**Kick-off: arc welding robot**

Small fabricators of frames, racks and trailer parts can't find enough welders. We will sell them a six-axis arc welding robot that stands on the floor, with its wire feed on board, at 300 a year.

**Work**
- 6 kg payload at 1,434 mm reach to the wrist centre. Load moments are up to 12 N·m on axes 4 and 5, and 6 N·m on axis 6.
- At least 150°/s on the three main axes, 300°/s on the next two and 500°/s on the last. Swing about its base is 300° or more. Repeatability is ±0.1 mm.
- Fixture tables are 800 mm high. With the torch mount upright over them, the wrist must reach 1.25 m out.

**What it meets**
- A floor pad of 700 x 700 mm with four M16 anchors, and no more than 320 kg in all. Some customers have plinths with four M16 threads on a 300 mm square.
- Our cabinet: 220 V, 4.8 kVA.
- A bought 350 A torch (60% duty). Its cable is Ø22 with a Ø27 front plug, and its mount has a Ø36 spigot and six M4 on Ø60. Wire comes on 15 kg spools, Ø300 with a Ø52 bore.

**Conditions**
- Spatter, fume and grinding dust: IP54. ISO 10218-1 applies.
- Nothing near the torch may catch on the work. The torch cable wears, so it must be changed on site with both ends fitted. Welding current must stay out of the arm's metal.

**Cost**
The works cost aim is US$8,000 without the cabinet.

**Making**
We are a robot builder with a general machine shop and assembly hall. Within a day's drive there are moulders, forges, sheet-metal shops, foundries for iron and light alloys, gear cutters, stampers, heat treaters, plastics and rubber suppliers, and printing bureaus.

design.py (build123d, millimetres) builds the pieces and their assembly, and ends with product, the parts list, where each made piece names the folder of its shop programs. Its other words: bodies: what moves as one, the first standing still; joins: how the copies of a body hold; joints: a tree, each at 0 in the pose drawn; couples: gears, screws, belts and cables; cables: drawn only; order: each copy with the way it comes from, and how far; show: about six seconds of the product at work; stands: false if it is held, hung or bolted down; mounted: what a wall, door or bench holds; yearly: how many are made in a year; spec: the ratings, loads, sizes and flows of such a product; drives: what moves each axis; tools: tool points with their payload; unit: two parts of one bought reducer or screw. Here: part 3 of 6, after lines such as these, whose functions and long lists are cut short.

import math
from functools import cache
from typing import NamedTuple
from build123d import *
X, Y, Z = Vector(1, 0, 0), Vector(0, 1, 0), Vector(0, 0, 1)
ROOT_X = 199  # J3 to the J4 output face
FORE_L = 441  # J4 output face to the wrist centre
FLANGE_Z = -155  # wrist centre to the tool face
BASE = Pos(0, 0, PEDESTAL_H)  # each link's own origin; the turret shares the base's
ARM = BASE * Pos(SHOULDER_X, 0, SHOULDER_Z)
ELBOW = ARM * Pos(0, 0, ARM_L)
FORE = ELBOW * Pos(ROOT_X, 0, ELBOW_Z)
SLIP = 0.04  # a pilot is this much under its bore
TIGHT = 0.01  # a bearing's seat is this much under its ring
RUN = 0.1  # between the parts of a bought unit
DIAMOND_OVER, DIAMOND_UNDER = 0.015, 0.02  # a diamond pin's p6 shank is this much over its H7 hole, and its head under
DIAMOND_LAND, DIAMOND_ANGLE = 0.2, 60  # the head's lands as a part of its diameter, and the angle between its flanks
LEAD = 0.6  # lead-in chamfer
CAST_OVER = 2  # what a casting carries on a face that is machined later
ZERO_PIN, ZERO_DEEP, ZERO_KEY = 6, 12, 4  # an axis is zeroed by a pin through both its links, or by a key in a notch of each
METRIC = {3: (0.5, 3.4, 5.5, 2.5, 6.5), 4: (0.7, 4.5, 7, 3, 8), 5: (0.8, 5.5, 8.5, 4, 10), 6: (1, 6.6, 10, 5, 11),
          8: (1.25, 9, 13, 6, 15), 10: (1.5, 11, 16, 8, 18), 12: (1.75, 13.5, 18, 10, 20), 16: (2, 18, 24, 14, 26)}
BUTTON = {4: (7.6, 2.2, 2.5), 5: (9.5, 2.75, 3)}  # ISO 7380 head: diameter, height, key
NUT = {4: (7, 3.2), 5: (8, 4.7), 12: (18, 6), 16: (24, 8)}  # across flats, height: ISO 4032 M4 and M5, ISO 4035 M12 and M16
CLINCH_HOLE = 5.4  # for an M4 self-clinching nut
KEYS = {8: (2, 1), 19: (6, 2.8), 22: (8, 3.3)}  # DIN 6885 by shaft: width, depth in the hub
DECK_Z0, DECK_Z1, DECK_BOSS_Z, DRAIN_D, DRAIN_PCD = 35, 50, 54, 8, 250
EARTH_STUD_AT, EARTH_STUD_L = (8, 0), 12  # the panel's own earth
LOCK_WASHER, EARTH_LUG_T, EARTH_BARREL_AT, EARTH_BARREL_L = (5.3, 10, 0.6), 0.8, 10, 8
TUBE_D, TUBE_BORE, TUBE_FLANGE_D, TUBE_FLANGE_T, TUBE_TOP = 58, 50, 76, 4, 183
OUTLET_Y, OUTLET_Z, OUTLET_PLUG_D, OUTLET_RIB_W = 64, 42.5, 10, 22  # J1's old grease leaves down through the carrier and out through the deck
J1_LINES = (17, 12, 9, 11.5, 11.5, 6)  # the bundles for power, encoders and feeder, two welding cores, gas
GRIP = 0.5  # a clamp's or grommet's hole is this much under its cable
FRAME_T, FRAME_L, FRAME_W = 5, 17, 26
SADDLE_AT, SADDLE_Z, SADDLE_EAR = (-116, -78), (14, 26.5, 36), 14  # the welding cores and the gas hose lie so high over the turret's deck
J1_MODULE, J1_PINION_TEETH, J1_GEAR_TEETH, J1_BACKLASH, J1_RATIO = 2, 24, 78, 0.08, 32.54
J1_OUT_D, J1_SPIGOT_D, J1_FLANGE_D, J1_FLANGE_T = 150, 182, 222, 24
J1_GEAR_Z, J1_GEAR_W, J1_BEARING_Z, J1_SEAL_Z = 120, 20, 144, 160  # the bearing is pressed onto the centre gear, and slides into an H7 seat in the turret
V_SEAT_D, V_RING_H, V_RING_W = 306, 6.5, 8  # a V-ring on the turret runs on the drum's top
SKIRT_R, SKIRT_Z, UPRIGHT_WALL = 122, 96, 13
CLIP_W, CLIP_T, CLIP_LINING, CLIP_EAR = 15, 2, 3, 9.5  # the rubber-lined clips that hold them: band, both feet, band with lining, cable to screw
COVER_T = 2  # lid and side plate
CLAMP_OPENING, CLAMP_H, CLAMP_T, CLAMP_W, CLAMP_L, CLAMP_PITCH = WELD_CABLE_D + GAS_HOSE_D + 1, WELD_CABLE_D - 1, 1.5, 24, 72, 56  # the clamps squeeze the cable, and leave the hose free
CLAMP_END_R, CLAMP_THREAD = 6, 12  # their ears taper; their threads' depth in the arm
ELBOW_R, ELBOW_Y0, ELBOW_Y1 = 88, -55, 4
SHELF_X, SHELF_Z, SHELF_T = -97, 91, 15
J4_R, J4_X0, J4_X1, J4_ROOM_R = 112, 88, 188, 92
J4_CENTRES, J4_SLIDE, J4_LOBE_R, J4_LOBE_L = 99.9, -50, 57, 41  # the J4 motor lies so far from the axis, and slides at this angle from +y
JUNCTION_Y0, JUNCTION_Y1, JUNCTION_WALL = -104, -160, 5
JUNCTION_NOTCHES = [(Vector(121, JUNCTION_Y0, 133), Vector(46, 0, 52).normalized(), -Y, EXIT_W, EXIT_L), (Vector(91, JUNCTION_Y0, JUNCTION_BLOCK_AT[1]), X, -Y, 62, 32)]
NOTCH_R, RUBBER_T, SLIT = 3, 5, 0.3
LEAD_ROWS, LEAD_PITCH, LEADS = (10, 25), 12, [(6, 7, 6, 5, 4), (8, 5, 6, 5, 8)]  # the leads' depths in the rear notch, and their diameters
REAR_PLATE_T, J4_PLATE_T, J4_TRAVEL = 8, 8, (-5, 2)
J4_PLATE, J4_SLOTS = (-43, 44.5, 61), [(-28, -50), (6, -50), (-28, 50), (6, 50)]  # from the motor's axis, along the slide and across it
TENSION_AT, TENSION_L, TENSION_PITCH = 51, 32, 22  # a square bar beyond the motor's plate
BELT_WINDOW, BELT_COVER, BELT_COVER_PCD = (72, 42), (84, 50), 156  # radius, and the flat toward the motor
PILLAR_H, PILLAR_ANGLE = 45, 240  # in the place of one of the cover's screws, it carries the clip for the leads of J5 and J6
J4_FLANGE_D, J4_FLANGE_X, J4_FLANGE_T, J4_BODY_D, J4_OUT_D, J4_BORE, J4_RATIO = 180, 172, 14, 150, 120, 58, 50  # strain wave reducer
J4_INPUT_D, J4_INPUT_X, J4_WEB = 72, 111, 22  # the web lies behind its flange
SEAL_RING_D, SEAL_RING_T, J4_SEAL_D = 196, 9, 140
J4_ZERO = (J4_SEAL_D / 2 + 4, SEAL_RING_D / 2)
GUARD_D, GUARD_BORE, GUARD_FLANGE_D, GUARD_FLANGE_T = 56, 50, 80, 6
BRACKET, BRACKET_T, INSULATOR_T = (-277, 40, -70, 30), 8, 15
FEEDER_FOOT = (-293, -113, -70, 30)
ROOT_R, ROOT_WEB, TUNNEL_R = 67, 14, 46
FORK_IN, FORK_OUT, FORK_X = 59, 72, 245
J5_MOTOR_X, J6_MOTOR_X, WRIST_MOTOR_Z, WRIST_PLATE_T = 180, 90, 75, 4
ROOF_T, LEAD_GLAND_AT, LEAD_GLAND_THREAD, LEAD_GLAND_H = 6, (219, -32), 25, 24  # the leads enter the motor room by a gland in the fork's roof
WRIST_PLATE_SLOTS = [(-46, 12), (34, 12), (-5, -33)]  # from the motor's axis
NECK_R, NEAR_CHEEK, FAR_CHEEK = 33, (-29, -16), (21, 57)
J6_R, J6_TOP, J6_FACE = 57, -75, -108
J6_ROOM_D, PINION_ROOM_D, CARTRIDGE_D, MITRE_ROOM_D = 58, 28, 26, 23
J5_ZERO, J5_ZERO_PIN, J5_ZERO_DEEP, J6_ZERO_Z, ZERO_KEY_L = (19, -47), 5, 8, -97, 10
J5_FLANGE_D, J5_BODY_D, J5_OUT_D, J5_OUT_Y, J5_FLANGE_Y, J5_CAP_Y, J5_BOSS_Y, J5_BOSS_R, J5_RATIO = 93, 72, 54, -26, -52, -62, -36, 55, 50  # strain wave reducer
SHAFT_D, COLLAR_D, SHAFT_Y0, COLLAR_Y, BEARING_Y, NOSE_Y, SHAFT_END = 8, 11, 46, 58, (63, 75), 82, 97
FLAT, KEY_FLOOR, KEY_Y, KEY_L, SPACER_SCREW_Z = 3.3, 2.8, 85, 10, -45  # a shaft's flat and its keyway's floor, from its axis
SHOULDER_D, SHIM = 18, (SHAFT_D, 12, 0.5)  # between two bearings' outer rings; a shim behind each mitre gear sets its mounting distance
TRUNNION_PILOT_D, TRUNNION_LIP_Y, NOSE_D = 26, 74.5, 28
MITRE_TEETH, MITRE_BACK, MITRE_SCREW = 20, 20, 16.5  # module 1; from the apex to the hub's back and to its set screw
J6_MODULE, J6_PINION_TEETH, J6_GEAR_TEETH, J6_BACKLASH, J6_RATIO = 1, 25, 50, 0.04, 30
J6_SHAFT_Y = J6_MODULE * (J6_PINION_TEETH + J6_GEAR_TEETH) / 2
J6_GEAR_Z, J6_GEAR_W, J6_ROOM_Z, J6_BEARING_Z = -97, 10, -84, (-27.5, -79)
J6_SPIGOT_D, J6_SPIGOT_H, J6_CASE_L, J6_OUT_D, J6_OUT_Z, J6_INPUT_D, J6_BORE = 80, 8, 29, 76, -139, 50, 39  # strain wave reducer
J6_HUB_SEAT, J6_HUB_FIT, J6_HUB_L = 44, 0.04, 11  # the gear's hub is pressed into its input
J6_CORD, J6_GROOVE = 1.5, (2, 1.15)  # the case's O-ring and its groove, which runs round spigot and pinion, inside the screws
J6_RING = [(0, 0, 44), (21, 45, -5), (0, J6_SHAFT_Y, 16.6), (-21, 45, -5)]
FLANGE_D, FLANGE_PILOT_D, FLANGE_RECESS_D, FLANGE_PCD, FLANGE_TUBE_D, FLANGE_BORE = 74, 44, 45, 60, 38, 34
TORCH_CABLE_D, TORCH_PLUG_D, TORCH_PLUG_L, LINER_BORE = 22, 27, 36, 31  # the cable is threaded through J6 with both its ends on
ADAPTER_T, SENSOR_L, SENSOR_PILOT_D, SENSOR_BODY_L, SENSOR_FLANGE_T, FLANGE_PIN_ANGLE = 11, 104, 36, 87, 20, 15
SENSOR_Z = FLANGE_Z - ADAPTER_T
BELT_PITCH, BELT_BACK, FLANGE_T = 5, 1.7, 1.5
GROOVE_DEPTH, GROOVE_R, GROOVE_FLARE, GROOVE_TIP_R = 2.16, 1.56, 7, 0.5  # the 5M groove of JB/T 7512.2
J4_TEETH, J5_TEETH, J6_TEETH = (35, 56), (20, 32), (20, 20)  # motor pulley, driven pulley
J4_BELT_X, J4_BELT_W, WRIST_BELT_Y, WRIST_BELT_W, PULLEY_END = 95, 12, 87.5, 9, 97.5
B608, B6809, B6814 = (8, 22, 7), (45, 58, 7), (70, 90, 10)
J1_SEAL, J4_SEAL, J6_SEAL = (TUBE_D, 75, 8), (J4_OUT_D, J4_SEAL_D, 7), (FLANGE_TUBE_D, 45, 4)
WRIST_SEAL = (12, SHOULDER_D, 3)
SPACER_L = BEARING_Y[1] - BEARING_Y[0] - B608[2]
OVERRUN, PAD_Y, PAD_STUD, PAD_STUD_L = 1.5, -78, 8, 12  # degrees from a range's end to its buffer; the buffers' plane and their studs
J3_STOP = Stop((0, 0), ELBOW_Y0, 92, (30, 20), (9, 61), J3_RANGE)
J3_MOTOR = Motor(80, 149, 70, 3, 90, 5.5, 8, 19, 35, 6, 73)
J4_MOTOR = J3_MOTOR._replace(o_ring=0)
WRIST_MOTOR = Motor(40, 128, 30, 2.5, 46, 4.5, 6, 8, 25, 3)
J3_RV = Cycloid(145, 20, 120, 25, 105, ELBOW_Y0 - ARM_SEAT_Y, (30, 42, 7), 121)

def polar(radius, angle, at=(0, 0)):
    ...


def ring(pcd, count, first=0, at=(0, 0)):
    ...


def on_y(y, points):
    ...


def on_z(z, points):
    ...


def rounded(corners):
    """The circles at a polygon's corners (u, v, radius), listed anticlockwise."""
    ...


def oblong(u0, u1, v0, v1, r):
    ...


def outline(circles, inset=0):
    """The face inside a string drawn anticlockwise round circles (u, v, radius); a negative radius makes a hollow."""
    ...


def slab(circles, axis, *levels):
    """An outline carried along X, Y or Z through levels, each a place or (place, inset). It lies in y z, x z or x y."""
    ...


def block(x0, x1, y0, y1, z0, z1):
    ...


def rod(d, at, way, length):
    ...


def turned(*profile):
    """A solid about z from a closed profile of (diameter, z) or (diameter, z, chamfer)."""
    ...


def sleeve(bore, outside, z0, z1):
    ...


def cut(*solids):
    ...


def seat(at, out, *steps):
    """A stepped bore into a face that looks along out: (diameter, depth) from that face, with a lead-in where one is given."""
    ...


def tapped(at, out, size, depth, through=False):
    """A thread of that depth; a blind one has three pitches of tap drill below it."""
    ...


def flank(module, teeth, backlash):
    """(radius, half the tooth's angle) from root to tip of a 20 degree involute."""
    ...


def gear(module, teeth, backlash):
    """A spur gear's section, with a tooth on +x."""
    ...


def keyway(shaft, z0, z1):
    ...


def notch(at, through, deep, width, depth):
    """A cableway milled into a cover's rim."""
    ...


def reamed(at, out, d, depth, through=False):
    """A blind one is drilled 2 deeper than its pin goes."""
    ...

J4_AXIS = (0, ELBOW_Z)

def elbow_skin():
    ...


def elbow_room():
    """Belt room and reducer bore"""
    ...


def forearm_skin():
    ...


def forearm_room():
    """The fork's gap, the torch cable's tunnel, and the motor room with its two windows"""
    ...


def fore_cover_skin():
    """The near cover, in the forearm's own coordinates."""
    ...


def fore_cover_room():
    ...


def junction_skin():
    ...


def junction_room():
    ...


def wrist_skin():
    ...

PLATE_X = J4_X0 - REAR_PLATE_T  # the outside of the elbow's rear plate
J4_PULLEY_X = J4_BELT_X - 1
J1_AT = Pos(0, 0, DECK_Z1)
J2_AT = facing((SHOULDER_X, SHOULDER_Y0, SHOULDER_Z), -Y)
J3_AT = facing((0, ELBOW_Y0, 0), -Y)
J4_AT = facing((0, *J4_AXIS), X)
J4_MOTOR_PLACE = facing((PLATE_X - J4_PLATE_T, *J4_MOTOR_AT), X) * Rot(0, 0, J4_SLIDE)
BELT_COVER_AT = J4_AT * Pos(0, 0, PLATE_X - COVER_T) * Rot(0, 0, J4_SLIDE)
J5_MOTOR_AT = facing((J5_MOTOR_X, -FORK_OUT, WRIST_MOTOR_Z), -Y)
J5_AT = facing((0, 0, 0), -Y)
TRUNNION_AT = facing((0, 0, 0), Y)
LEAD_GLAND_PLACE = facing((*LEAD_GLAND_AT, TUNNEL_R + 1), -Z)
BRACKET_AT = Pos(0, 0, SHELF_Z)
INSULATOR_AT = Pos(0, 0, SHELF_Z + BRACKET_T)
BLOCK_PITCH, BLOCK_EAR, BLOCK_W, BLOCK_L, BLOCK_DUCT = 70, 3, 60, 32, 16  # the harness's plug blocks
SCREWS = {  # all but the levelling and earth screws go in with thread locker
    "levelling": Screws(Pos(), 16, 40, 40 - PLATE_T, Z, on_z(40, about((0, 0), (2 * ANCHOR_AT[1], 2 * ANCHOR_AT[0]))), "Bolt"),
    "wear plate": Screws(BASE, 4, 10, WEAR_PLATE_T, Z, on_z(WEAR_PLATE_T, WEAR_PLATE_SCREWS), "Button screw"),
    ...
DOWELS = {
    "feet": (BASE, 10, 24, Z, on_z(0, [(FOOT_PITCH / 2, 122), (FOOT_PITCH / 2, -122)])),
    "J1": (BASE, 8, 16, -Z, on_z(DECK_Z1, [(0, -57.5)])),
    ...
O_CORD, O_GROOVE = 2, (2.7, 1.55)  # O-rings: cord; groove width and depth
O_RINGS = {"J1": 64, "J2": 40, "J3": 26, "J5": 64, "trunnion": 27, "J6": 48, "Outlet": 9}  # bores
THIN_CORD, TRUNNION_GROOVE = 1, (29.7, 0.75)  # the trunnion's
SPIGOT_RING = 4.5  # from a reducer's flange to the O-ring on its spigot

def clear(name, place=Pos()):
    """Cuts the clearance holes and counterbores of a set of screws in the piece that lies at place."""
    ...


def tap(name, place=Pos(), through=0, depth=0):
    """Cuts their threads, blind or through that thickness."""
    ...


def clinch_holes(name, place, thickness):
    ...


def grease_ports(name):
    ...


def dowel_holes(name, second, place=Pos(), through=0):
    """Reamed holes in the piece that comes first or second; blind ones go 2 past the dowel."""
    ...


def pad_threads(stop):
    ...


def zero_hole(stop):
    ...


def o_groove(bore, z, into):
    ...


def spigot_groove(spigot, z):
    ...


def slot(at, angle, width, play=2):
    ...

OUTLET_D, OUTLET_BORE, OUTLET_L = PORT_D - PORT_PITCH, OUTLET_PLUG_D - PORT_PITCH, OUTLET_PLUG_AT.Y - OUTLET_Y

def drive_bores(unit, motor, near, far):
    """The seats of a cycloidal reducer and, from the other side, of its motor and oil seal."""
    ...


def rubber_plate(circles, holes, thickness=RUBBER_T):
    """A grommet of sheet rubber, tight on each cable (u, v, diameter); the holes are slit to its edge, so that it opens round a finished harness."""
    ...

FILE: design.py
CLAMP_R = CLAMP_H / 2  # inside radius of its two shoulders


def clamp_plan(spread=0):
    """The ears taper from the saddle; in the flat they lie further out by spread."""
    root, end = CLAMP_OPENING / 2 + 3 * CLAMP_T + spread, CLAMP_L / 2 - CLAMP_END_R + spread
    return [(-end, 0, CLAMP_END_R), (-root, -CLAMP_W / 2, 0), (root, -CLAMP_W / 2, 0), (end, 0, CLAMP_END_R), (root, CLAMP_W / 2, 0), (-root, CLAMP_W / 2, 0)]


def make_cable_clamp():
    t, half = CLAMP_T, CLAMP_OPENING / 2
    side = [(half, 0, 2 * t), (CLAMP_L, 0, 0), (CLAMP_L, t, 0), (half + t, t, t), (half + t, CLAMP_H + t, CLAMP_R + t)]
    with BuildPart() as clamp:
        add(slab(rounded([(half, CLAMP_H, CLAMP_R), *side, *[(-u, v, r) for u, v, r in side[::-1]], (-half, CLAMP_H, CLAMP_R)]), "Y", -CLAMP_W / 2, CLAMP_W / 2))
        add(slab(clamp_plan(), "Z", 0, CLAMP_H + t), mode=Mode.INTERSECT)
        with GridLocations(CLAMP_PITCH, 0, 2, 1):
            Hole(METRIC[4][1] / 2, t)
    return clamp.part


# ======== Elbow ========

REAR_CUT, REAR_CUT_D, REAR_FACE_Z = [(170, 92), (46.5, 92)], 80, SHELF_Z + 0.5  # the face mill passes under the J4 motor, and over the shelf


def make_elbow():
    near, far = Vector(0, ELBOW_Y0, 0), Vector(0, ELBOW_Y1, 0)
    with BuildPart() as elbow:
        add(elbow_skin())
        cut(elbow_room(), block(J4_X0 - 6, J4_X0, -130, 130, REAR_FACE_Z, 340))
        cut(slab([(*at, REAR_CUT_D / 2) for at in REAR_CUT], "X", J4_X0 - 6, J4_X0), block(J4_X1, J4_X1 + 6, -130, 130, 80, 340))
        cut(rod(J3_RV.flange + 4, near, -Y, 5), block(-110, 110, ELBOW_Y1, ELBOW_Y1 + 5, -100, 70), block(-110, BRACKET[1] + 6, -60, 10, SHELF_Z, SHELF_Z + 6))
        cut(block(80, 170, JUNCTION_Y0 - 10, JUNCTION_Y0, 105, 270))
        cut(seat((J4_X1, *J4_AXIS), X, (J4_FLANGE_D, J4_X1 - J4_FLANGE_X, LEAD), (J4_BODY_D, J4_X1 - J4_FLANGE_X + 23, LEAD)))
        drive_bores(J3_RV, J3_MOTOR, near, far)
        for name in ("J3 case", "J3 motor", "rear plate", "junction", "junction block", "bracket front"):
            tap(name)
        pad_threads(J3_STOP)
        zero_hole(J3_STOP)
        tap("J4 case", through=J4_WEB)
        tap("bracket rear", through=SHELF_T)
        grease_ports("J3")
    return elbow.part


def flatted(radius, flat):
    """A circle with a flat on +x and rounded corners."""
    rise = math.sqrt((radius - 6.1) ** 2 - (flat - 6) ** 2)
    return [(0, 0, radius - 0.2), (flat - 6, -rise, 6), (flat - 6, rise, 6)]


def make_rear_plate():
    """x runs along the motor's slide. Through its window the belt is led onto the J4 pulley, and its tension is read"""
    place = BELT_COVER_AT * Pos(0, 0, COVER_T)
    with BuildPart() as plate:
        extrude(outline([(0, 0, J4_R - 1), (J4_CENTRES, 0, J4_LOBE_R)]), REAR_PLATE_T, dir=Z)
        cut(slab(flatted(*BELT_WINDOW), "Z", 0, REAR_PLATE_T), slab([(J4_CENTRES + end, 0, 31) for end in J4_TRAVEL], "Z", 0, REAR_PLATE_T))
        cut(Rot(0, 0, -J4_SLIDE) * block(-J4_R, JUNCTION_Y0, -J4_R, J4_R, 0, REAR_PLATE_T))
        clear("rear plate", place)
        for name in ("belt cover", "pillar", "J4 plate", "tension block"):
            tap(name, place, REAR_PLATE_T)
    return plate.part


def make_belt_cover():
    """Shuts that window and carries the guard tube"""
    with BuildPart() as cover:
        extrude(outline(flatted(*BELT_COVER)), COVER_T, dir=Z)
        cut(rod(GUARD_D + 0.3, (0, 0, 0), Z, COVER_T))
        clear("belt cover", BELT_COVER_AT)
        clear("pillar", BELT_COVER_AT)
        clinch_holes("guard tube", BELT_COVER_AT, COVER_T)
    return cover.part


TENSION_THREAD_L = J4_PLATE[1] - J4_MOTOR.pilot / 2  # runs out into the pilot's bore


def make_j4_motor_plate():
    """Slides in for the belt to go on, and is drawn out by a screw to tension it"""
    (inner, outer, half), (slack, tight) = J4_PLATE, J4_TRAVEL
    side = [(inner, -half, 6), (18, -half, 10), (outer, 23 - half, 10)]
    with BuildPart() as plate:
        extrude(outline(rounded([*side, *[(u, -v, r) for u, v, r in side[::-1]]])), J4_PLATE_T, dir=Z)
        cut(rod(J4_MOTOR.pilot + 0.2, (0, 0, 0), Z, J4_PLATE_T))
        cut(*[slab([(u - tight, v, 3), (u - slack, v, 3)], "Z", 0, J4_PLATE_T) for u, v in J4_SLOTS])
        tap("J4 motor", J4_MOTOR_PLACE, J4_PLATE_T)
        tap("tension", J4_MOTOR_PLACE, TENSION_THREAD_L)
    return plate.part


def make_tension_block():
    """In the motor's coordinates"""
    with BuildPart() as bar:
        add(block(TENSION_AT - J4_PLATE_T / 2, TENSION_AT + J4_PLATE_T / 2, -TENSION_L / 2, TENSION_L / 2, 0, J4_PLATE_T))
        clear("tension block", J4_MOTOR_PLACE)
        clear("tension", J4_MOTOR_PLACE)
    return bar.part


def tip_d(teeth):
    """Outside diameter of an HTD 5M pulley."""
    return round(teeth * BELT_PITCH / math.pi - 1.14, 1)


def groove(teeth):
    """The edges of the groove on +x, clockwise about the pulley: tip radius, flank, bottom, flank, tip radius."""
    tip, flare = tip_d(teeth) / 2, Vector(polar(1, GROOVE_FLARE))
    bottom, normal = Vector(tip - GROOVE_DEPTH + GROOVE_R, 0), Z.cross(flare)
    foot = bottom + normal * (GROOVE_R + GROOVE_TIP_R)
    centre = foot + flare * (math.sqrt(foot.dot(flare) ** 2 - foot.length ** 2 + (tip - GROOVE_TIP_R) ** 2) - foot.dot(flare))
    out = centre.normalized()
    side = [out * tip, centre + (out - normal).normalized() * GROOVE_TIP_R, centre - normal * GROOVE_TIP_R, bottom + normal * GROOVE_R]
    p = [*side, bottom - X * GROOVE_R, *[Vector(at.X, -at.Y) for at in side[::-1]]]
    return [Edge.make_three_point_arc(*p[:3]), Edge.make_line(*p[2:4]), Edge.make_three_point_arc(*p[3:6]), Edge.make_line(*p[5:7]), Edge.make_three_point_arc(*p[6:])]


def toothed(teeth, z0, z1):
    edges, pitch = groove(teeth), 360 / teeth
    edges.append(Edge.make_three_point_arc(edges[-1] @ 1, polar(tip_d(teeth) / 2, -pitch / 2), (edges[0] @ 0).rotate(Axis.Z, -pitch)))
    return Solid.extrude(Pos(0, 0, z0) * Face(Wire([Rot(0, 0, -k * pitch) * edge for k in range(teeth) for edge in edges])), Z * (z1 - z0))


def keyed_pulley(teeth, shaft, hub, length, width):
    """z runs from the hub's end; a flange stands between hub and teeth."""
    tip, start = tip_d(teeth), length - width
    with BuildPart() as pulley:
        add(turned((0, 0), (hub, 0), (hub, start - FLANGE_T), (tip + 5, start - FLANGE_T), (tip + 5, start), (0, start)))
        add(toothed(teeth, start, length))
        cut(seat((0, 0, 0), -Z, (shaft, length, 0.3)), keyway(shaft, 0, length))
    return pulley.part


def make_j4_motor_pulley():
    return keyed_pulley(J4_TEETH[0], J4_MOTOR.shaft, 32, J4_MOTOR.shaft_l + 1 - J4_MOTOR.shoulder, J4_BELT_W + 2)


def make_j4_pulley():
    """Screwed to the reducer's hollow input, and centred on it"""
    tip, width, seat_z = tip_d(J4_TEETH[1]), J4_BELT_W + 2, J4_INPUT_X - J4_PULLEY_X
    with BuildPart() as pulley:
        add(toothed(J4_TEETH[1], 0, width))
        add(turned((0, width), (tip + 5, width), (tip + 5, seat_z + 2), (J4_INPUT_D, seat_z + 2, 0.3), (J4_INPUT_D, seat_z), (0, seat_z)))
        cut(seat((0, 0, 0), -Z, (74, 4), (J4_BORE, seat_z)))
        clear("J4 pulley", J4_AT * Pos(0, 0, J4_PULLEY_X))
    return pulley.part


def make_guard_tube():
    """Keeps the cables off the J4 input shaft; z runs from the belt cover's outside"""
    end = ROOT_X + ROOT_WEB - PLATE_X + COVER_T
    with BuildPart() as tube:
        add(turned((GUARD_BORE, -GUARD_FLANGE_T, 2), (GUARD_FLANGE_D, -GUARD_FLANGE_T, 1), (GUARD_FLANGE_D, 0), (GUARD_D, 0), (GUARD_D, end, LEAD), (GUARD_BORE, end, 1)))
        clear("guard tube", BELT_COVER_AT)
    return tube.part


def make_seal_ring():
    """Clamps the J4 reducer's flange and holds the oil seal; the notch in its face is J4's zero."""
    rim, lip, pilot = J4_X1 - J4_FLANGE_X - J4_FLANGE_T + 0.3, J4_SEAL[2] + 0.5, J4_FLANGE_D - 3 * SLIP
    with BuildPart() as seal_ring:
        add(turned((J4_SEAL[1], 0, LEAD), (pilot, 0, 0.4), (pilot, rim), (SEAL_RING_D, rim), (SEAL_RING_D, SEAL_RING_T, 1.5), (J4_OUT_D + 6, SEAL_RING_T), (J4_OUT_D + 6, lip), (J4_SEAL[1], lip)))
        cut(slab([(0, r, ZERO_KEY / 2) for r in J4_ZERO], "Z", SEAL_RING_T - 1, SEAL_RING_T))
        clear("J4 case", J4_AT * Pos(0, 0, J4_FLANGE_X + J4_FLANGE_T))
    return seal_ring.part


def make_junction_cover():
    with BuildPart() as cover:
        add(junction_skin())
        cut(junction_room())
        cut(*[notch(*way) for way in JUNCTION_NOTCHES])
        cut(block(80, 170, JUNCTION_Y0, JUNCTION_Y0 + 5, 100, 270))
        clear("junction")
    return cover.part


def make_lead_grommet():
    """Half a millimetre full on each side; x runs from the rim into the notch."""
    *_, width, depth = JUNCTION_NOTCHES[1]
    half, holes = width / 2 + 0.5, [(deep, LEAD_PITCH * (2 - k), d) for deep, row in zip(LEAD_ROWS, LEADS) for k, d in enumerate(row)]
    return rubber_plate(rounded([(0, -half, 0.5), (depth + 0.5, -half, NOTCH_R), (depth + 0.5, half, NOTCH_R), (0, half, 0.5)]), holes)


def make_feeder_bracket():
    with BuildPart() as bracket:
        x0, x1, y0, y1 = BRACKET
        extrude(outline(rounded([(x0, y0, 8), (FEEDER_FOOT[1], y0, 20), (SHELF_X, ELBOW_Y0 + 1, 20), (x1, ELBOW_Y0 + 1, 8), (x1, ELBOW_Y1, 8), (SHELF_X, ELBOW_Y1, 20), (FEEDER_FOOT[1], y1, 20), (x0, y1, 8)])), BRACKET_T)
        for name in ("bracket rear", "bracket front", "insulator"):
            clear(name, BRACKET_AT)
        tap("valve", BRACKET_AT, BRACKET_T)
    return bracket.part


def make_insulator():
    """Keeps the welding voltage off the arm: no screw reaches through it."""
    with BuildPart() as plate:
        extrude(outline(oblong(*FEEDER_FOOT, 6)), INSULATOR_T)
        tap("insulator", INSULATOR_AT, INSULATOR_T)
        tap("feeder", INSULATOR_AT, INSULATOR_T)
    return plate.part


# ======== Forearm ========

ROOT_PILOT, ROOT_SPOT_D = 3, 91
FORE_HOLD_DOWN, FORE_HOLD_DOWN_D = (J5_MOTOR_X - 6, WRIST_MOTOR_Z), 6.6  # in the far wall, for a screw that holds the casting in its first set-up


def zero_notch(radius):
    """A notch for the zero key in a rim that ends at z = 0 and runs down from there; it lies on +x."""
    return slab([(radius + out, 0, ZERO_KEY / 2) for out in (-1, 3)], "Z", -ZERO_KEY_L, 0)


J4_NOTCH_AT = Location(Plane((-ROOT_PILOT, 0, 0), x_dir=Z, z_dir=-X))
J6_NOTCH_AT = Location(Plane((0, 0, FLANGE_Z), x_dir=-Y, z_dir=-Z))


def make_forearm():
    with BuildPart() as forearm:
        add(forearm_skin())
        cut(forearm_room(), block(-20, -ROOT_PILOT, -80, 80, -80, 80), *[block(0, 520, *sorted((side * FORK_OUT, side * 80)), -80, 130) for side in (-1, 1)])
        cut(seat((-ROOT_PILOT, 0, 0), -X, (J4_OUT_D, ROOT_PILOT, LEAD), (J4_BORE, ROOT_PILOT + ROOT_WEB)))
        cut(seat((FORE_L, -FORK_OUT, 0), -Y, (J5_FLANGE_D, FORK_OUT + J5_FLANGE_Y, LEAD), (J5_BODY_D, FORK_OUT + J5_BOSS_Y, LEAD)))
        cut(seat((FORE_L, FORK_OUT, 0), Y, (B6809[1] - TIGHT, B6809[2], LEAD), (B6809[1] - 4, FORK_OUT - FORK_IN)))
        cut(rod(ROOT_SPOT_D, (ROOT_WEB, 0, 0), X, CAST_OVER + 1), rod(FORE_HOLD_DOWN_D, on_y(FORK_OUT, [FORE_HOLD_DOWN])[0], -Y, FORK_OUT - FORK_IN + 1))
        cut(J4_NOTCH_AT * zero_notch(ROOT_R), reamed((FORE_L + J5_ZERO[0], FORK_OUT, J5_ZERO[1]), Y, J5_ZERO_PIN, FORK_OUT - FORK_IN, True))
        cut(LEAD_GLAND_PLACE * rod(LEAD_GLAND_THREAD, (0, 0, 0), -Z, ROOF_T))  # M25 x 1.5
        clear("J4 output")
        dowel_holes("J4", False)
        for name in ("J5 plate", "J6 plate", "J5 case", "near cover", "far cover"):
            tap(name)
    return forearm.part


@cache
def make_near_cover():
    with BuildPart() as cover:
        add(fore_cover_skin())
        cut(fore_cover_room())
        cut(block(0, 520, -FORK_OUT, 0, -80, 130))
        clear("near cover")
    return cover.part


def make_far_cover():
    with BuildPart() as cover:
        add(mirror(make_near_cover(), Plane.XZ, mode=Mode.PRIVATE))
    return cover.part


def make_wrist_motor_plate():
    """Slides on its slots to tension the belt"""
    with BuildPart() as plate:
        extrude(outline(rounded([(-56, -24, 6), (-18, -41, 8), (8, -41, 8), (44, -24, 6), (44, 25, 8), (-56, 25, 8)])), WRIST_PLATE_T)
        cut(rod(WRIST_MOTOR.pilot + 0.2, (0, 0, 0), Z, WRIST_PLATE_T), *[slab(slot(at, 0, METRIC[4][1]), "Z", 0, WRIST_PLATE_T) for at in WRIST_PLATE_SLOTS])
        tap("J5 motor", J5_MOTOR_AT, WRIST_PLATE_T)
    return plate.part


def make_wrist_motor_pulley():
    return keyed_pulley(J5_TEETH[0], SHAFT_D, 16, PULLEY_END - FORK_OUT - WRIST_MOTOR.shoulder, WRIST_BELT_W + 2)


def make_j5_pulley():
    return keyed_pulley(J5_TEETH[1], SHAFT_D, 12.4, PULLEY_END - NOSE_Y, WRIST_BELT_W + 2)


def make_j6_pulley():
    return keyed_pulley(J6_TEETH[1], SHAFT_D, 12.4, PULLEY_END - NOSE_Y, WRIST_BELT_W + 2)


def make_pulley_flange(teeth=J5_TEETH[0]):
    """Holds a pulley on its shaft and the belt on the pulley"""
    with BuildPart() as flange:
        add(sleeve(METRIC[3][1], tip_d(teeth) + 5, 0, FLANGE_T))
    return flange.part


def make_j5_pulley_flange():
    return make_pulley_flange(J5_TEETH[1])



def make_wrist_shaft():
    """J5's input shaft and J6's cross shaft: a flat for a set screw at the inner end, a keyway for the pulley at the outer."""
    d, width = SHAFT_D - 0.01, KEYS[SHAFT_D][0]
    with BuildPart() as shaft:
        add(turned((0, SHAFT_Y0), (d, SHAFT_Y0, 0.4), (d, COLLAR_Y), (COLLAR_D, COLLAR_Y), (COLLAR_D, BEARING_Y[0]), (d, BEARING_Y[0]), (d, SHAFT_END, 0.4), (0, SHAFT_END)))
        cut(block(FLAT, d, -d, d, SHAFT_Y0, COLLAR_Y - 0.5), tapped((0, 0, SHAFT_END), Z, 3, SCREWS["J5 pulley"].depth))
        cut(slab(slot((0, KEY_Y + KEY_L / 2), 90, width, (KEY_L - width) / 2), "X", KEY_FLOOR, d))
    return shaft.part


@cache
def make_inner_spacer():
    """Faced to the housing's shoulder, so that the pulley's screw clamps the inner rings and not the balls; the oil seal runs on it."""
    with BuildPart() as spacer:
        add(turned((SHAFT_D, 0), (WRIST_SEAL[0], 0, 0.3), (WRIST_SEAL[0], SPACER_L), (SHAFT_D, SPACER_L)))
    return spacer.part


def bearing_pair(start):
    """The bore for two 608 bearings either side of a shoulder, as profile points from the nose inward."""
    d = B608[1] - TIGHT
    return [(d, NOSE_Y, 0.4), (d, BEARING_Y[1]), (SHOULDER_D, BEARING_Y[1]), (SHOULDER_D, BEARING_Y[0] + B608[2]), (d, BEARING_Y[0] + B608[2]), (d, start, 0.4)]


def make_j5_cap():
    d = J5_FLANGE_D - SLIP
    with BuildPart() as cap:
        add(turned((d, -J5_CAP_Y, LEAD), (d, FORK_OUT, LEAD), (NOSE_D + 6, FORK_OUT), (NOSE_D + 6, NOSE_Y, LEAD), *bearing_pair(-J5_CAP_Y)))
        clear("J5 case", Pos(FORE_L, 0, 0) * J5_AT)
    return cap.part


def make_trunnion():
    """Carries the wrist's far side in the forearm, and the cross shaft inside itself."""
    start, face, d = FAR_CHEEK[1] - 4, FAR_CHEEK[1], B6809[0]
    with BuildPart() as trunnion:
        add(turned((TRUNNION_PILOT_D - SLIP, start, 0.4), (TRUNNION_PILOT_D - SLIP, face), (d, face, LEAD), (d, FORK_OUT), (d + 3, FORK_OUT), (d + 3, TRUNNION_LIP_Y),
                   (NOSE_D, TRUNNION_LIP_Y), (NOSE_D, NOSE_Y, 0.4), *bearing_pair(start)))
        clear("trunnion", TRUNNION_AT)
    return trunnion.part


SET_SCREW_WALL = FAR_CHEEK[1] - J6_SHAFT_Y - CARTRIDGE_D / 2 + 1


def make_wrist_housing():
    (near, _), (_, far) = NEAR_CHEEK, FAR_CHEEK
    room = J6_ROOM_Z - J6_FACE
    with BuildPart() as wrist:
        add(wrist_skin())
        cut(block(-60, 60, -60, 60, J6_FACE - 10, J6_FACE), block(-40, 40, near - 5, near, -J5_BOSS_R + 10, 40), block(-40, 40, far, far + 5, J6_TOP + 5, 40))
        cut(seat((0, 0, J6_FACE), -Z, (J6_SPIGOT_D, J6_SPIGOT_H + 0.5, LEAD), (J6_ROOM_D, room), (J6_SEAL[1], room + J6_SEAL[2], 0.4), (J6_BORE + 1, J6_TOP + 3 - J6_FACE)))
        extrude(Pos(0, 0, J6_FACE) * (outline(J6_RING, -J6_GROOVE[0] / 2) - outline(J6_RING, J6_GROOVE[0] / 2)), J6_GROOVE[1], dir=Z, mode=Mode.SUBTRACT)
        cut(seat((0, J6_SHAFT_Y, J6_FACE), -Z, (PINION_ROOM_D, room), (CARTRIDGE_D, J6_BEARING_Z[0] + B608[2] - J6_FACE, LEAD), (MITRE_ROOM_D, -J6_FACE - 4)))
        cut(seat((0, near, 0), -Y, (J5_OUT_D, J5_OUT_Y - near, LEAD)), seat((0, far, 0), Y, TRUNNION_GROOVE, (TRUNNION_PILOT_D, far - J6_SHAFT_Y + 12, 0.3)))
        cut(tapped((0, far, SPACER_SCREW_Z), Y, 5, SET_SCREW_WALL, True), reamed((J5_ZERO[0], far, J5_ZERO[1]), Y, J5_ZERO_PIN, J5_ZERO_DEEP))
        cut(slab(slot((0, J6_ZERO_Z), 90, ZERO_KEY, ZERO_KEY_L / 2), "Y", -J6_R - 1, 1.5 - J6_R))
        tap("J5 output", through=NEAR_CHEEK[1] - J5_OUT_Y)
        dowel_holes("J5", True, through=NEAR_CHEEK[1] - J5_OUT_Y)
        grease_ports("mitre")
        grease_ports("J6")
        tap("trunnion")
        tap("J6 case")
    return wrist.part


def make_pinion_shaft():
    """z runs down from the mitre gears' apex."""
    d, seat_z, teeth_z = SHAFT_D, -J6_BEARING_Z[1], -J6_GEAR_Z - J6_GEAR_W - 1
    start = SHAFT_Y0 - J6_SHAFT_Y
    with BuildPart() as shaft:
        add(turned((0, start), (d, start, 0.4), (d, seat_z), (COLLAR_D, seat_z), (COLLAR_D, teeth_z), (0, teeth_z)))
        extrude(Plane.XY.offset(teeth_z) * gear(J6_MODULE, J6_PINION_TEETH, J6_BACKLASH), J6_GEAR_W + 2, dir=Z)
        cut(block(FLAT, d, -d, d, start, MITRE_BACK - 0.5))
    return shaft.part


def make_bearing_spacer():
    """A cartridge with the pinion shaft's two bearings in its ends. It slides up to a shoulder in the wrist, which fixes the mitre gears' mesh, and a set screw keeps it there."""
    d, seat_d, width = CARTRIDGE_D - SLIP, B608[1] - TIGHT, B608[2]
    length = J6_BEARING_Z[0] - J6_BEARING_Z[1] + width
    with BuildPart() as spacer:
        add(turned((seat_d, 0, 0.3), (d, 0, 0.3), (d, length, 0.3), (seat_d, length, 0.3), (seat_d, length - width), (SHOULDER_D, length - width), (SHOULDER_D, width), (seat_d, width)))
    return spacer.part


def make_j6_gear():
    """Its hub is pressed into the J6 reducer's hollow input, down to a shoulder."""
    with BuildPart() as wheel:
        extrude(gear(J6_MODULE, J6_GEAR_TEETH, J6_BACKLASH), J6_GEAR_W, dir=Z)
        add(turned((0, -J6_HUB_L), (J6_HUB_SEAT + J6_HUB_FIT, -J6_HUB_L, 0.4), (J6_HUB_SEAT + J6_HUB_FIT, 0), (0, 0)))
        cut(seat((0, 0, -J6_HUB_L), -Z, (J6_BORE, J6_HUB_L + J6_GEAR_W, 0.4)))
    return wheel.part


def make_tool_flange():
    """The tool face has a 45 H7 recess, six M4 threads 10 deep and a 4 H7 pin hole; the tube guards the torch cable."""
    pilot = FLANGE_PILOT_D - SLIP
    with BuildPart() as flange:
        add(turned((FLANGE_BORE, FLANGE_Z + 4), (FLANGE_RECESS_D, FLANGE_Z + 4), (FLANGE_RECESS_D, FLANGE_Z, LEAD), (FLANGE_D, FLANGE_Z, LEAD), (FLANGE_D, J6_OUT_Z, LEAD), (pilot, J6_OUT_Z),
                   (pilot, J6_OUT_Z + 2.5, 0.4), (FLANGE_TUBE_D, J6_OUT_Z + 2.5), (FLANGE_TUBE_D, J6_TOP, LEAD), (FLANGE_BORE, J6_TOP, LEAD)))
        clear("tool flange")
        tap("adapter", depth=10)
        dowel_holes("J6", False, through=J6_OUT_Z - FLANGE_Z)
        cut(J6_NOTCH_AT * zero_notch(FLANGE_D / 2))
    return flange.part


LINER_FLANGE_Z = FLANGE_Z + 3.1


def make_cable_liner():
    """Keeps the torch cable off the tool flange's bore; the adapter traps its flange."""
    d, flange, top = FLANGE_BORE - 0.1, FLANGE_RECESS_D - 1, J6_TOP + 2
    with BuildPart() as liner:
        add(turned((LINER_BORE, LINER_FLANGE_Z, 0.5), (flange, LINER_FLANGE_Z), (flange, FLANGE_Z + 4), (d, FLANGE_Z + 4), (d, top, 0.3), (LINER_BORE, top, 0.8)))
    return liner.part

def make_torch_adapter():
    """Insulates the torch from the tool flange. The collision sensor is centred in its bore, clocked by a dowel and held by six screws."""
    pilot = FLANGE_RECESS_D - SLIP
    with BuildPart() as adapter:
        add(turned((SENSOR_PILOT_D, SENSOR_Z, LEAD), (FLANGE_D, SENSOR_Z, LEAD), (FLANGE_D, FLANGE_Z, LEAD), (pilot, FLANGE_Z), (pilot, FLANGE_Z + 3, 0.4), (SENSOR_PILOT_D, FLANGE_Z + 3)))
        clear("adapter")
        tap("sensor", through=ADAPTER_T)
        dowel_holes("adapter", False, through=ADAPTER_T)
        dowel_holes("sensor", False, through=ADAPTER_T)
    return adapter.part


def make_mount_cover():
    """Encloses the loop of the collision sensor's lead. It snaps over the sensor's rim and stands clear of the neck's nut, so that the mount can give way; z runs from the sensor's face"""
    with BuildPart() as cover:
        add(turned((83.5, -25), (92, -36), (94, -42), (90, -54), (118, -80), (118, -98), (90, -124), (44, -124),
                   (44, -126), (92, -126), (122, -99), (122, -80), (98, -54), (98, -42), (96, -36), (87.5, -25)))
    return cover.part


# ======== Standard parts ========

def hexagon(across, z0, z1):
    return Solid.extrude(Face(Wire.make_polygon([(*p, z0) for p in ring(across / math.cos(math.pi / 6), 6)])), Z * (z1 - z0))


@cache
def make_screw(kind, size, length):
    """ISO 4762, ISO 7380 ("Button screw"), ISO 4017 ("Bolt") or a hexagon spacer with a stud ("Pillar")."""
    _, _, head, key, _ = METRIC[size]
    with BuildPart() as screw:
        add(turned((0, -length), (size, -length, min(0.12 * size, 0.6)), (size, 0), (0, 0)))
        if kind == "Bolt":
            add(hexagon(head, 0, 10) & turned((0, 0), (head, 0), (head * 1.16, 1.5), (head * 1.16, 8.5), (head, 10), (0, 10)))
        elif kind == "Pillar":
            add(hexagon(head, 0, PILLAR_H))
            cut(rod(size, (0, 0, PILLAR_H), -Z, length))
        elif kind == "Button screw":
            head, high, key = BUTTON[size]
            add(turned((0, 0), (head, 0), (head, 0.15 * high), (0.9 * head, 0.4 * high), (0.66 * head, 0.8 * high), (0.42 * head, high), (0, high)))
            cut(hexagon(key, 0.4 * high, high))
        else:
            add(turned((0, 0), (head, 0), (head, size, 0.09 * size), (0, size)))
            cut(hexagon(key, 0.45 * size, size))
    return screw.part


@cache
def make_set_screw(size, length):
    with BuildPart() as screw:
        add(turned((0, -length), (size, -length, 0.12 * size), (size, 0), (0, 0)))
        cut(hexagon(size / 2, -0.39 * length, 0))
    return screw.part


@cache
def make_ring(bore, outside, thickness):
    """Washers, sleeves, rolls and standoffs."""
    with BuildPart() as plain:
        add(sleeve(bore, outside, 0, thickness))
    return plain.part


@cache
def make_nut(size):
    across, high = NUT[size]
    with BuildPart() as nut:
        add(hexagon(across, 0, high) & turned((size, 0), (across, 0), (1.17 * across, 0.18 * high), (1.17 * across, 0.82 * high), (across, high), (size, high)))
    return nut.part


@cache
def make_clinch_nut():
    with BuildPart() as nut:
        add(turned((4, -0.9), (CLINCH_HOLE, -0.9), (CLINCH_HOLE, 0), (7.9, 0), (7.9, 2), (4, 2)))
    return nut.part


def make_earth_stud():
    with BuildPart() as stud:
        add(turned((0, 0), (5, 0), (5, EARTH_STUD_L, 0.6), (0, EARTH_STUD_L)))
    return stud.part


@cache
def make_earth_lug():
    """An M5 ring terminal, whose crimp barrel is bent up."""
    with BuildPart() as lug:
        extrude(outline([(0, 0, 5), (EARTH_BARREL_AT, 0, 3)]), EARTH_LUG_T, dir=Z)
        add(rod(5, (EARTH_BARREL_AT, 0, 0), Z, EARTH_BARREL_L))
        cut(rod(LOCK_WASHER[0], (0, 0, 0), Z, EARTH_LUG_T))
    return lug.part


@cache
def make_stop_pad(d, length):
    """A buffer on a steel plate with a stud."""
    with BuildPart() as pad:
        add(turned((0, -PAD_STUD_L), (PAD_STUD, -PAD_STUD_L, LEAD), (PAD_STUD, 0), (d, 0), (d, length, 2), (0, length)))
    return pad.part


@cache
def make_cap(d, length):
    """A push-in cap; its rim bears on z = 0."""
    rim, wall = d + min(d / 2, 6), min(d / 5, 2)
    with BuildPart() as cap:
        add(turned((0, 0), (d - 2 * wall, 0), (d - 2 * wall, -length), (d, -length, wall / 2), (d, 0), (rim, 0), (rim, wall, wall / 2), (0, wall)))
    return cap.part


def clip_loop(d):
    """The middle of the loop of a clip for that cable."""
    return Vector(d / 2 + CLIP_EAR, 0, d / 2 + CLIP_LINING)


@cache
def make_clip(d, screw):
    """DIN 3016, with its rubber lining."""
    loop = clip_loop(d) - Y * (CLIP_W / 2)
    with BuildPart() as clip:
        extrude(outline([(0, 0, CLIP_W / 2), (loop.X, -CLIP_W / 2, 0), (loop.X, CLIP_W / 2, 0)]), CLIP_T, dir=Z)
        add(rod(d + 2 * CLIP_LINING, loop, Y, CLIP_W))
        cut(rod(d - GRIP, loop, Y, CLIP_W), rod(METRIC[screw][1], (0, 0, 0), Z, CLIP_T))
    return clip.part


def make_cable_frame(places, ears, sunk):
    """A split frame whose rubber inserts grip the lines through J1; its body begins so far behind its flange."""
    lines = list(zip(places, J1_LINES))
    body = oblong(places[0] - J1_LINES[0] / 2 - 5, places[-1] + lines[-1][1] / 2 + 5, -FRAME_W / 2, FRAME_W / 2, 4)
    with BuildPart() as frame:
        add(slab(body, "Z", -sunk, FRAME_L - sunk))
        add([slab([(u, v, 6), (math.copysign(26, u), 0, 9)], "Z", 0, FRAME_T) for u, v in ears])
        cut(*[rod(d - GRIP, (u, 0, -sunk), Z, FRAME_L) for u, d in lines], *[rod(METRIC[5][1], at, Z, FRAME_L) for at in on_z(0, ears)])
    return frame.part


def make_cable_saddle():
    """With the strap that ties the welding cores and the gas hose to it."""
    lines = list(zip(SADDLE_Z, J1_LINES[3:]))
    with BuildPart() as saddle:
        add(slab(oblong(-6, SADDLE_EAR + 6, -8, 8, 3), "Z", 0, BLOCK_EAR))
        add(slab([(-8, 0, 0), (8, 0, 0), *[(0, z, d / 2 + 1.5) for z, d in (*lines[1:], lines[1])]], "X", -4, 4))
        cut(*[rod(d - GRIP, (-4, 0, z), X, 8) for z, d in lines], rod(METRIC[4][1], (SADDLE_EAR, 0, 0), Z, BLOCK_EAR))
    return saddle.part


@cache
def make_dowel(d, length):
    with BuildPart() as dowel:
        add(turned((0, 0), (d, 0, d / 10), (d, length, d / 10), (0, length)))
    return dowel.part


@cache
def make_diamond_pin(d, length):
    """Its round shank is pressed in; its head touches the other piece on two lands, which look along y."""
    head, half, land, slope = d - DIAMOND_UNDER, length / 2, DIAMOND_LAND * d, math.tan(math.radians(DIAMOND_ANGLE / 2))
    tip = (math.sqrt(head ** 2 - land ** 2) + land / slope) / 2
    with BuildPart() as dowel:
        add(turned((0, 0), (d + DIAMOND_OVER, 0, d / 10), (d + DIAMOND_OVER, half), (head, half), (head, length, d / 10), (0, length)))
        with BuildSketch(Plane.XY.offset(half)):
            Circle(d)
            Polygon((tip * slope, 0), (0, tip), (-tip * slope, 0), (0, -tip), mode=Mode.SUBTRACT)
        extrude(amount=half, mode=Mode.SUBTRACT)
    return dowel.part


@cache
def make_key():
    """DIN 6885 A 2 x 2 x 10, lying in the wrist shaft's keyway."""
    width = KEYS[SHAFT_D][0]
    with BuildPart() as key:
        add(slab(slot((0, KEY_Y + KEY_L / 2), 90, width, (KEY_L - width) / 2), "X", KEY_FLOOR, KEY_FLOOR + width))
    return key.part


@cache
def make_o_ring(bore, cord=O_CORD):
    with BuildPart() as o_ring:
        Torus((bore + cord) / 2, cord / 2)
    return o_ring.part


def make_j6_case_ring():
    """A round O-ring, as it lies in its groove."""
    path = outline(J6_RING).outer_wire()
    with BuildPart() as o_ring:
        with BuildSketch(Plane(path @ 0, z_dir=path % 0)):
            Circle(J6_CORD / 2)
        sweep(path=path)
    return o_ring.part


def make_v_ring():
    """As it sits, stretched over its seat from a free bore of 270. Its lip lies on z = 0."""
    d, outside = V_SEAT_D, V_SEAT_D + 2 * V_RING_H
    with BuildPart() as v_ring:
        add(turned((d, 2.5), (outside, 0), (outside + 3, 0), (d + 5, 3.5), (outside, 3.5), (outside, V_RING_W), (d, V_RING_W)))
    return v_ring.part


@cache
def make_wrist_seal():
    bore, outside, width = WRIST_SEAL
    with BuildPart() as seal:
        add(turned((outside, 0), (outside, width), (outside - 2, width), (outside - 2, 1), (bore + 2, 1), (bore + 1, width), (bore, width), (bore, width - 1), (bore + 1, 0)))
    return seal.part


def make_oil_seal(bore, outside, width):
    with BuildPart() as seal:
        add(turned((outside, 0), (outside, width), (outside - 3, width), (outside - 3, 1.5), (bore + 4, 1.5), (bore + 4, width - 1), (bore, width - 1), (bore, width - 3), (bore + 2, 0)))
    return seal.part


@cache
def make_bearing_ring(sizes, outer):
    bore, outside, width = sizes
    split = bore + 0.325 * (outside - bore)
    with BuildPart() as race:
        add(turned((split + 0.2, 0), (outside, 0, 0.3), (outside, width, 0.3), (split + 0.2, width)) if outer else sleeve(bore, split, 0, width))
    return race.part


def make_j1_bearing_ring(outer):
    """The outer ring floats in its seat and is kept by the balls in its groove; their row is drawn as a collar on the inner ring"""
    bore, outside, width = B6814
    ball = (outside - bore) / 4 + RUN * outer
    with BuildPart() as race:
        add(make_bearing_ring(B6814, outer))
        add(sleeve((bore + outside) / 2 - ball, (bore + outside) / 2 + ball, (width - ball) / 2, (width + ball) / 2), mode=Mode.SUBTRACT if outer else Mode.ADD)
    return race.part


def make_belt(teeth, to, width):
    """The motor's pulley is at the origin, and the driven one at to; its teeth are left off"""
    pulleys = [(0, 0, tip_d(teeth[0]) / 2), (*to, tip_d(teeth[1]) / 2)]
    with BuildPart() as belt:
        extrude(outline(pulleys, -BELT_BACK) - outline(pulleys), width, dir=Z)
    return belt.part


def belt_length(teeth, to):
    span = math.hypot(*to)
    return 5 * round((2 * span + BELT_PITCH * sum(teeth) / 2 + (BELT_PITCH * (teeth[1] - teeth[0]) / math.tau) ** 2 / span) / 5)


J4_SPAN = (-J4_CENTRES, 0)
J5_SPAN = (FORE_L - J5_MOTOR_X, -WRIST_MOTOR_Z)
J6_SPAN = (J6_MOTOR_X - FORE_L, -WRIST_MOTOR_Z)


@cache
def make_mitre_gear():
    """Module 1. The cones' apex is the origin, and a gap lies on +x."""
    pitch = MITRE_TEETH / 2
    cone, heel = pitch * math.sqrt(2), Plane((pitch, 0, pitch), x_dir=X - Z, z_dir=X + Z)
    side = [polar(r, 180 / (2 * cone) - half, (-cone, 0)) for r, half in flank(1, 2 * cone, 0.1)]
    side.append((side[-1][0] + 0.4, side[-1][1] + 0.25))
    ends = [[heel.from_local_coords((u, way * v, 0)) * size for u, v in side] for size in (0.55, 1.08) for way in (1, -1)]
    gap = Solid.make_loft([Wire([Edge.make_spline(a), Edge.make_line(a[-1], b[-1]), Edge.make_spline(b[::-1]), Edge.make_line(b[0], a[0])]) for a, b in (ends[:2], ends[2:])], ruled=True)
    with BuildPart() as wheel:
        add(turned((SHAFT_D, 7.4), (11, 7.4), (13.8, 6), (21.4, 9.3), (16, 12), (16, MITRE_BACK - 0.8), (12, MITRE_BACK - 0.8), (12, MITRE_BACK), (SHAFT_D, MITRE_BACK)))
        cut(*[Rot(0, 0, 360 * k / MITRE_TEETH) * gap for k in range(MITRE_TEETH)])
        cut(rod(4, (0, 0, MITRE_SCREW), X, 9))
    return wheel.part


# ======== Motors and reducers ========
# Flanges, pilots and shafts are those of their classes; lengths and the outputs' screws are fitted to the links

def sockets_of(m):
    """Where a motor's power-and-brake plug and its encoder plug stand on its -x side: z, size, height."""
    size = 14 + m.frame // 8
    return [(-m.length * 0.55, size, 12 if m.frame < 100 else 22), (-m.length + size * 0.65, size * 0.8, 12 if m.frame < 100 else 22)]


def rotor_of(m, over):
    """The rotor's turned body, or with over the room that it runs in."""
    hub, drum = m.shaft + 3 + over, 0.48 * m.frame + over
    z0, z1, z2 = -m.flange - 6 + over / 2, -m.length * 0.55 - over / 2, -m.length + 8 - over / 2
    return turned((0, m.shoulder), (hub, m.shoulder), (hub, z0), (drum, z0), (drum, z1), (m.shaft + over, z1), (m.shaft + over, z2), (0, z2))


@cache
def make_motor_case(m):
    """The flange is z = 0 and the shaft points along z; winding, brake and encoder follow each other behind it."""
    half, corner, cap = m.frame / 2, m.pcd / math.sqrt(8) - m.hole * 0.85, -m.length + 0.16 * m.length
    quarter = [(half, -corner, 2), (half, corner, 2), (corner, corner, m.hole * 0.7)]
    body = rounded([(*polar(math.hypot(u, v), math.degrees(math.atan2(v, u)) + turn), r * (1 if m.frame > 50 else 0.6)) for turn in range(0, 360, 90) for u, v, r in quarter])
    with BuildPart() as case:
        add(slab(oblong(-half, half, -half, half, m.frame / 12), "Z", -m.flange, 0))
        add(rod(m.pilot - SLIP, (0, 0, 0), Z, m.pilot_h))
        for z0, z1, inset in ((-m.length * 0.6, -m.flange, 0), (-m.length * 0.6 - 1, -m.length * 0.6, 0.6), (cap, -m.length * 0.6 - 1, 0)):
            add(slab(body, "Z", (z0, inset), (z1, inset)))
        add(turned((0, -m.length), (min(0.9 * m.frame, 84), -m.length, 3), (min(0.9 * m.frame, 84), cap), (0, cap)))
        for z, size, high in sockets_of(m):
            add(slab(oblong(-size / 2, size / 2, z - size / 2, z + size / 2, 2), "X", -half - high * (1 if z > cap or m.frame < 100 else -0.2), -10))
        cut(rotor_of(m, RUN), *[rod(m.hole, at, -Z, m.flange) for at in on_z(0, ring(m.pcd, 4, 45))])
        if m.o_ring:
            cut(o_groove(m.o_ring, 0, -1))
    return case.part


@cache
def make_motor_rotor(m):
    """With its key, on +x, and a thread in the shaft's end."""
    width, depth = KEYS[m.shaft]
    with BuildPart() as rotor:
        add(rotor_of(m, 0))
        add(turned((0, 0), (m.shaft - 0.01, 0), (m.shaft - 0.01, m.shaft_l, 0.5), (0, m.shaft_l)))
        add(slab(slot((0, m.shaft_l * 0.62), 90, width - 0.02, m.shaft_l * 0.3 - width / 2), "X", 0, m.shaft / 2 + depth - 0.2))
        cut(rod(m.end_thread, (0, 0, m.shaft_l), -Z, 3 * m.end_thread))
    return rotor.part


def bought_threads(name, place):
    """The threads that a bought piece at place has for a set of screws, as product lists them."""
    s = SCREWS[name]
    ends = [[tuple((place.inverse() * Pos(at - s.out * (s.grip + deep))).position) for deep in (0, s.depth)] for at in s.at]
    return [{"male": False, "d": s.size, "pitch": METRIC[s.size][0], "from": a, "to": b} for a, b in ends]


def untapped(name, place):
    s = SCREWS[name]
    cut(*[place.inverse() * rod(s.size, at - s.out * s.grip, -s.out, s.depth) for at in s.at])


def pinned(name, place):
    _, d, length, way, points = DOWELS[name]
    cut(*[place.inverse() * rod(d, at, -way, length / 2) for at in points])


def captive(d, z0, z1, collar, c0, c1, over=0):
    return turned((0, z0 - over), (d + over, z0 - over), (d + over, c0 - over / 2), (collar + over, c0 - over / 2), (collar + over, c1 + over / 2), (d + over, c1 + over / 2), (d + over, z1 + over), (0, z1 + over))


J1_HUB = (J1_OUT_D - SLIP, 0, 66, 160, 20, 40)
J1_JOURNAL_D, J1_JOURNAL_L = 76, 20  # the centre gear's lower end; its bearing and its teeth inside the reducer are left out
J2_ON_ARM, J3_ON_ARM = ARM.inverse() * BASE * J2_AT, ARM.inverse() * ELBOW * J3_AT


def make_j1_case():
    top = SKIRT_Z - DECK_Z1
    with BuildPart() as case:
        add(turned((0, 8), (J1_SPIGOT_D, 8, 1), (J1_SPIGOT_D, top - J1_FLANGE_T), (J1_FLANGE_D, top - J1_FLANGE_T, 1), (J1_FLANGE_D, top), (J1_SPIGOT_D - SLIP, top), (J1_SPIGOT_D - SLIP, top + 8, 1), (164, top + 8), (164, 66), (0, 66)))
        cut(captive(*J1_HUB, RUN), spigot_groove(J1_SPIGOT_D, top + SPIGOT_RING))
        clear("J1 case", J1_AT)
    return case.part


def make_j1_carrier():
    with BuildPart() as carrier:
        add(captive(*J1_HUB))
        cut(seat((0, 0, J1_GEAR_Z - DECK_Z1), Z, (J1_JOURNAL_D + RUN, J1_JOURNAL_L + RUN, LEAD)))
        cut(rod(TUBE_D + 2, (0, 0, 0), Z, 70), o_groove(O_RINGS["J1"], 0, 1))
        cut(rod(OUTLET_D, (0, OUTLET_Y, 0), Z, 70), Pos(0, OUTLET_Y, 0) * o_groove(O_RINGS["Outlet"], 0, 1))  # the way through the cycloid discs is drawn straight
        untapped("J1 carrier", J1_AT)
        pinned("J1", J1_AT)
    return carrier.part


def make_j1_centre_gear():
    """It comes loose with the reducer, and stands on the press's table to take its bearing."""
    low, seat_z = J1_GEAR_Z - DECK_Z1, J1_BEARING_Z - DECK_Z1
    with BuildPart() as wheel:
        add(turned((0, low - J1_JOURNAL_L), (J1_JOURNAL_D, low - J1_JOURNAL_L, LEAD), (J1_JOURNAL_D, low), (0, low)))
        extrude(Plane.XY.offset(low) * gear(J1_MODULE, J1_GEAR_TEETH, J1_BACKLASH), J1_GEAR_W, dir=Z)
        add(turned((0, low), (75, low), (75, seat_z), (B6814[0], seat_z), (B6814[0], seat_z + B6814[2], 0.5), (0, seat_z + B6814[2])))
        cut(rod(TUBE_D + 4, (0, 0, 0), Z, 120))
    return wheel.part


def rv_hub(u):
    return u.output - SLIP, 2 - u.rear, u.length, u.output + 7, -8, 12


def make_rv_case(u, screws, place):
    front = u.flange_t + 10
    with BuildPart() as case:
        add(turned((0, 2 - u.rear), (u.spigot - SLIP, 2 - u.rear, 1), (u.spigot - SLIP, 0), (u.flange, 0), (u.flange, u.flange_t, 1), (u.spigot, u.flange_t), (u.spigot, front, 1), (0, front)))
        cut(captive(*rv_hub(u), RUN), spigot_groove(u.spigot, -SPIGOT_RING))
        clear(screws, place)
    return case.part


def make_rv_output(u, joint, place):
    with BuildPart() as output:
        add(captive(*rv_hub(u)))
        cut(seat((0, 0, 2 - u.rear), -Z, (u.seal[0] + 2, u.rear + 4), (21, u.rear + u.length)), o_groove(O_RINGS[joint], u.length, -1))
        untapped(f"{joint} output", place)
        pinned(joint, place)
    return output.part


def make_rv_input(u, m, screws):
    """The input gear, in its motor's coordinates; its teeth lie inside the reducer."""
    start, end = m.shoulder + 1, m.shaft_l + SCREWS[screws].grip
    with BuildPart() as pinion:
        add(turned((m.shaft, start), (u.seal[0], start, 0.5), (u.seal[0], m.shaft_l + 8, 1), (20, m.shaft_l + 8), (20, end, 1), (6.6, end), (6.6, m.shaft_l), (m.shaft, m.shaft_l)))
        cut(keyway(m.shaft, start, m.shaft_l))
    return pinion.part


J4_HUB = (J4_OUT_D - SLIP, 160, ROOT_X, 132, 166, 180)
J4_WAVE = (J4_INPUT_D - SLIP, J4_INPUT_X, 171, 104, 140, 156)
J4_ON_FORE = FORE.inverse() * ELBOW * J4_AT


def make_j4_case():
    front = J4_FLANGE_X + J4_FLANGE_T
    with BuildPart() as case:
        add(turned((0, 126), (140, 126, 4), (140, 150), (J4_BODY_D - SLIP, 150, 1), (J4_BODY_D - SLIP, J4_FLANGE_X), (J4_FLANGE_D - 0.4, J4_FLANGE_X), (J4_FLANGE_D - 0.4, front), (0, front)))
        cut(captive(*J4_HUB, RUN))
        cut(captive(*J4_WAVE, RUN))
        clear("J4 case", J4_AT)
    return case.part


def make_j4_output():
    with BuildPart() as output:
        add(captive(*J4_HUB))
        cut(captive(*J4_WAVE, RUN))
        cut(rod(J4_BORE, (0, 0, 0), Z, ROOT_X))
        untapped("J4 output", J4_ON_FORE)
        dowel_holes("J4", True, J4_ON_FORE)
    return output.part


def make_j4_input():
    with BuildPart() as wave:
        add(captive(*J4_WAVE))
        cut(rod(J4_BORE, (0, 0, 0), Z, ROOT_X))
        untapped("J4 pulley", J4_AT)
    return wave.part


J5_HUB = (J5_OUT_D - SLIP, -J5_OUT_Y, -J5_CAP_Y - RUN, 62, 34, 42)
J5_CUP_D = 44


def make_j5_case():
    with BuildPart() as case:
        add(turned((0, 31), (J5_BODY_D - SLIP, 31, 1), (J5_BODY_D - SLIP, -J5_FLANGE_Y), (J5_FLANGE_D - 0.4, -J5_FLANGE_Y), (J5_FLANGE_D - 0.4, -J5_CAP_Y), (0, -J5_CAP_Y)))
        cut(captive(*J5_HUB, RUN), o_groove(O_RINGS["J5"], -J5_CAP_Y, -1))
        clear("J5 case", Pos(FORE_L, 0, 0) * J5_AT)
    return case.part


def make_j5_flexspline():
    """Its screws are driven inside the cup, before the wave generator goes in."""
    with BuildPart() as cup:
        add(captive(*J5_HUB))
        cut(rod(J5_CUP_D, (0, 0, SCREWS["J5 output"].grip - J5_OUT_Y), Z, 40))
        clear("J5 output", J5_AT)
        pinned("J5", J5_AT)
    return cup.part
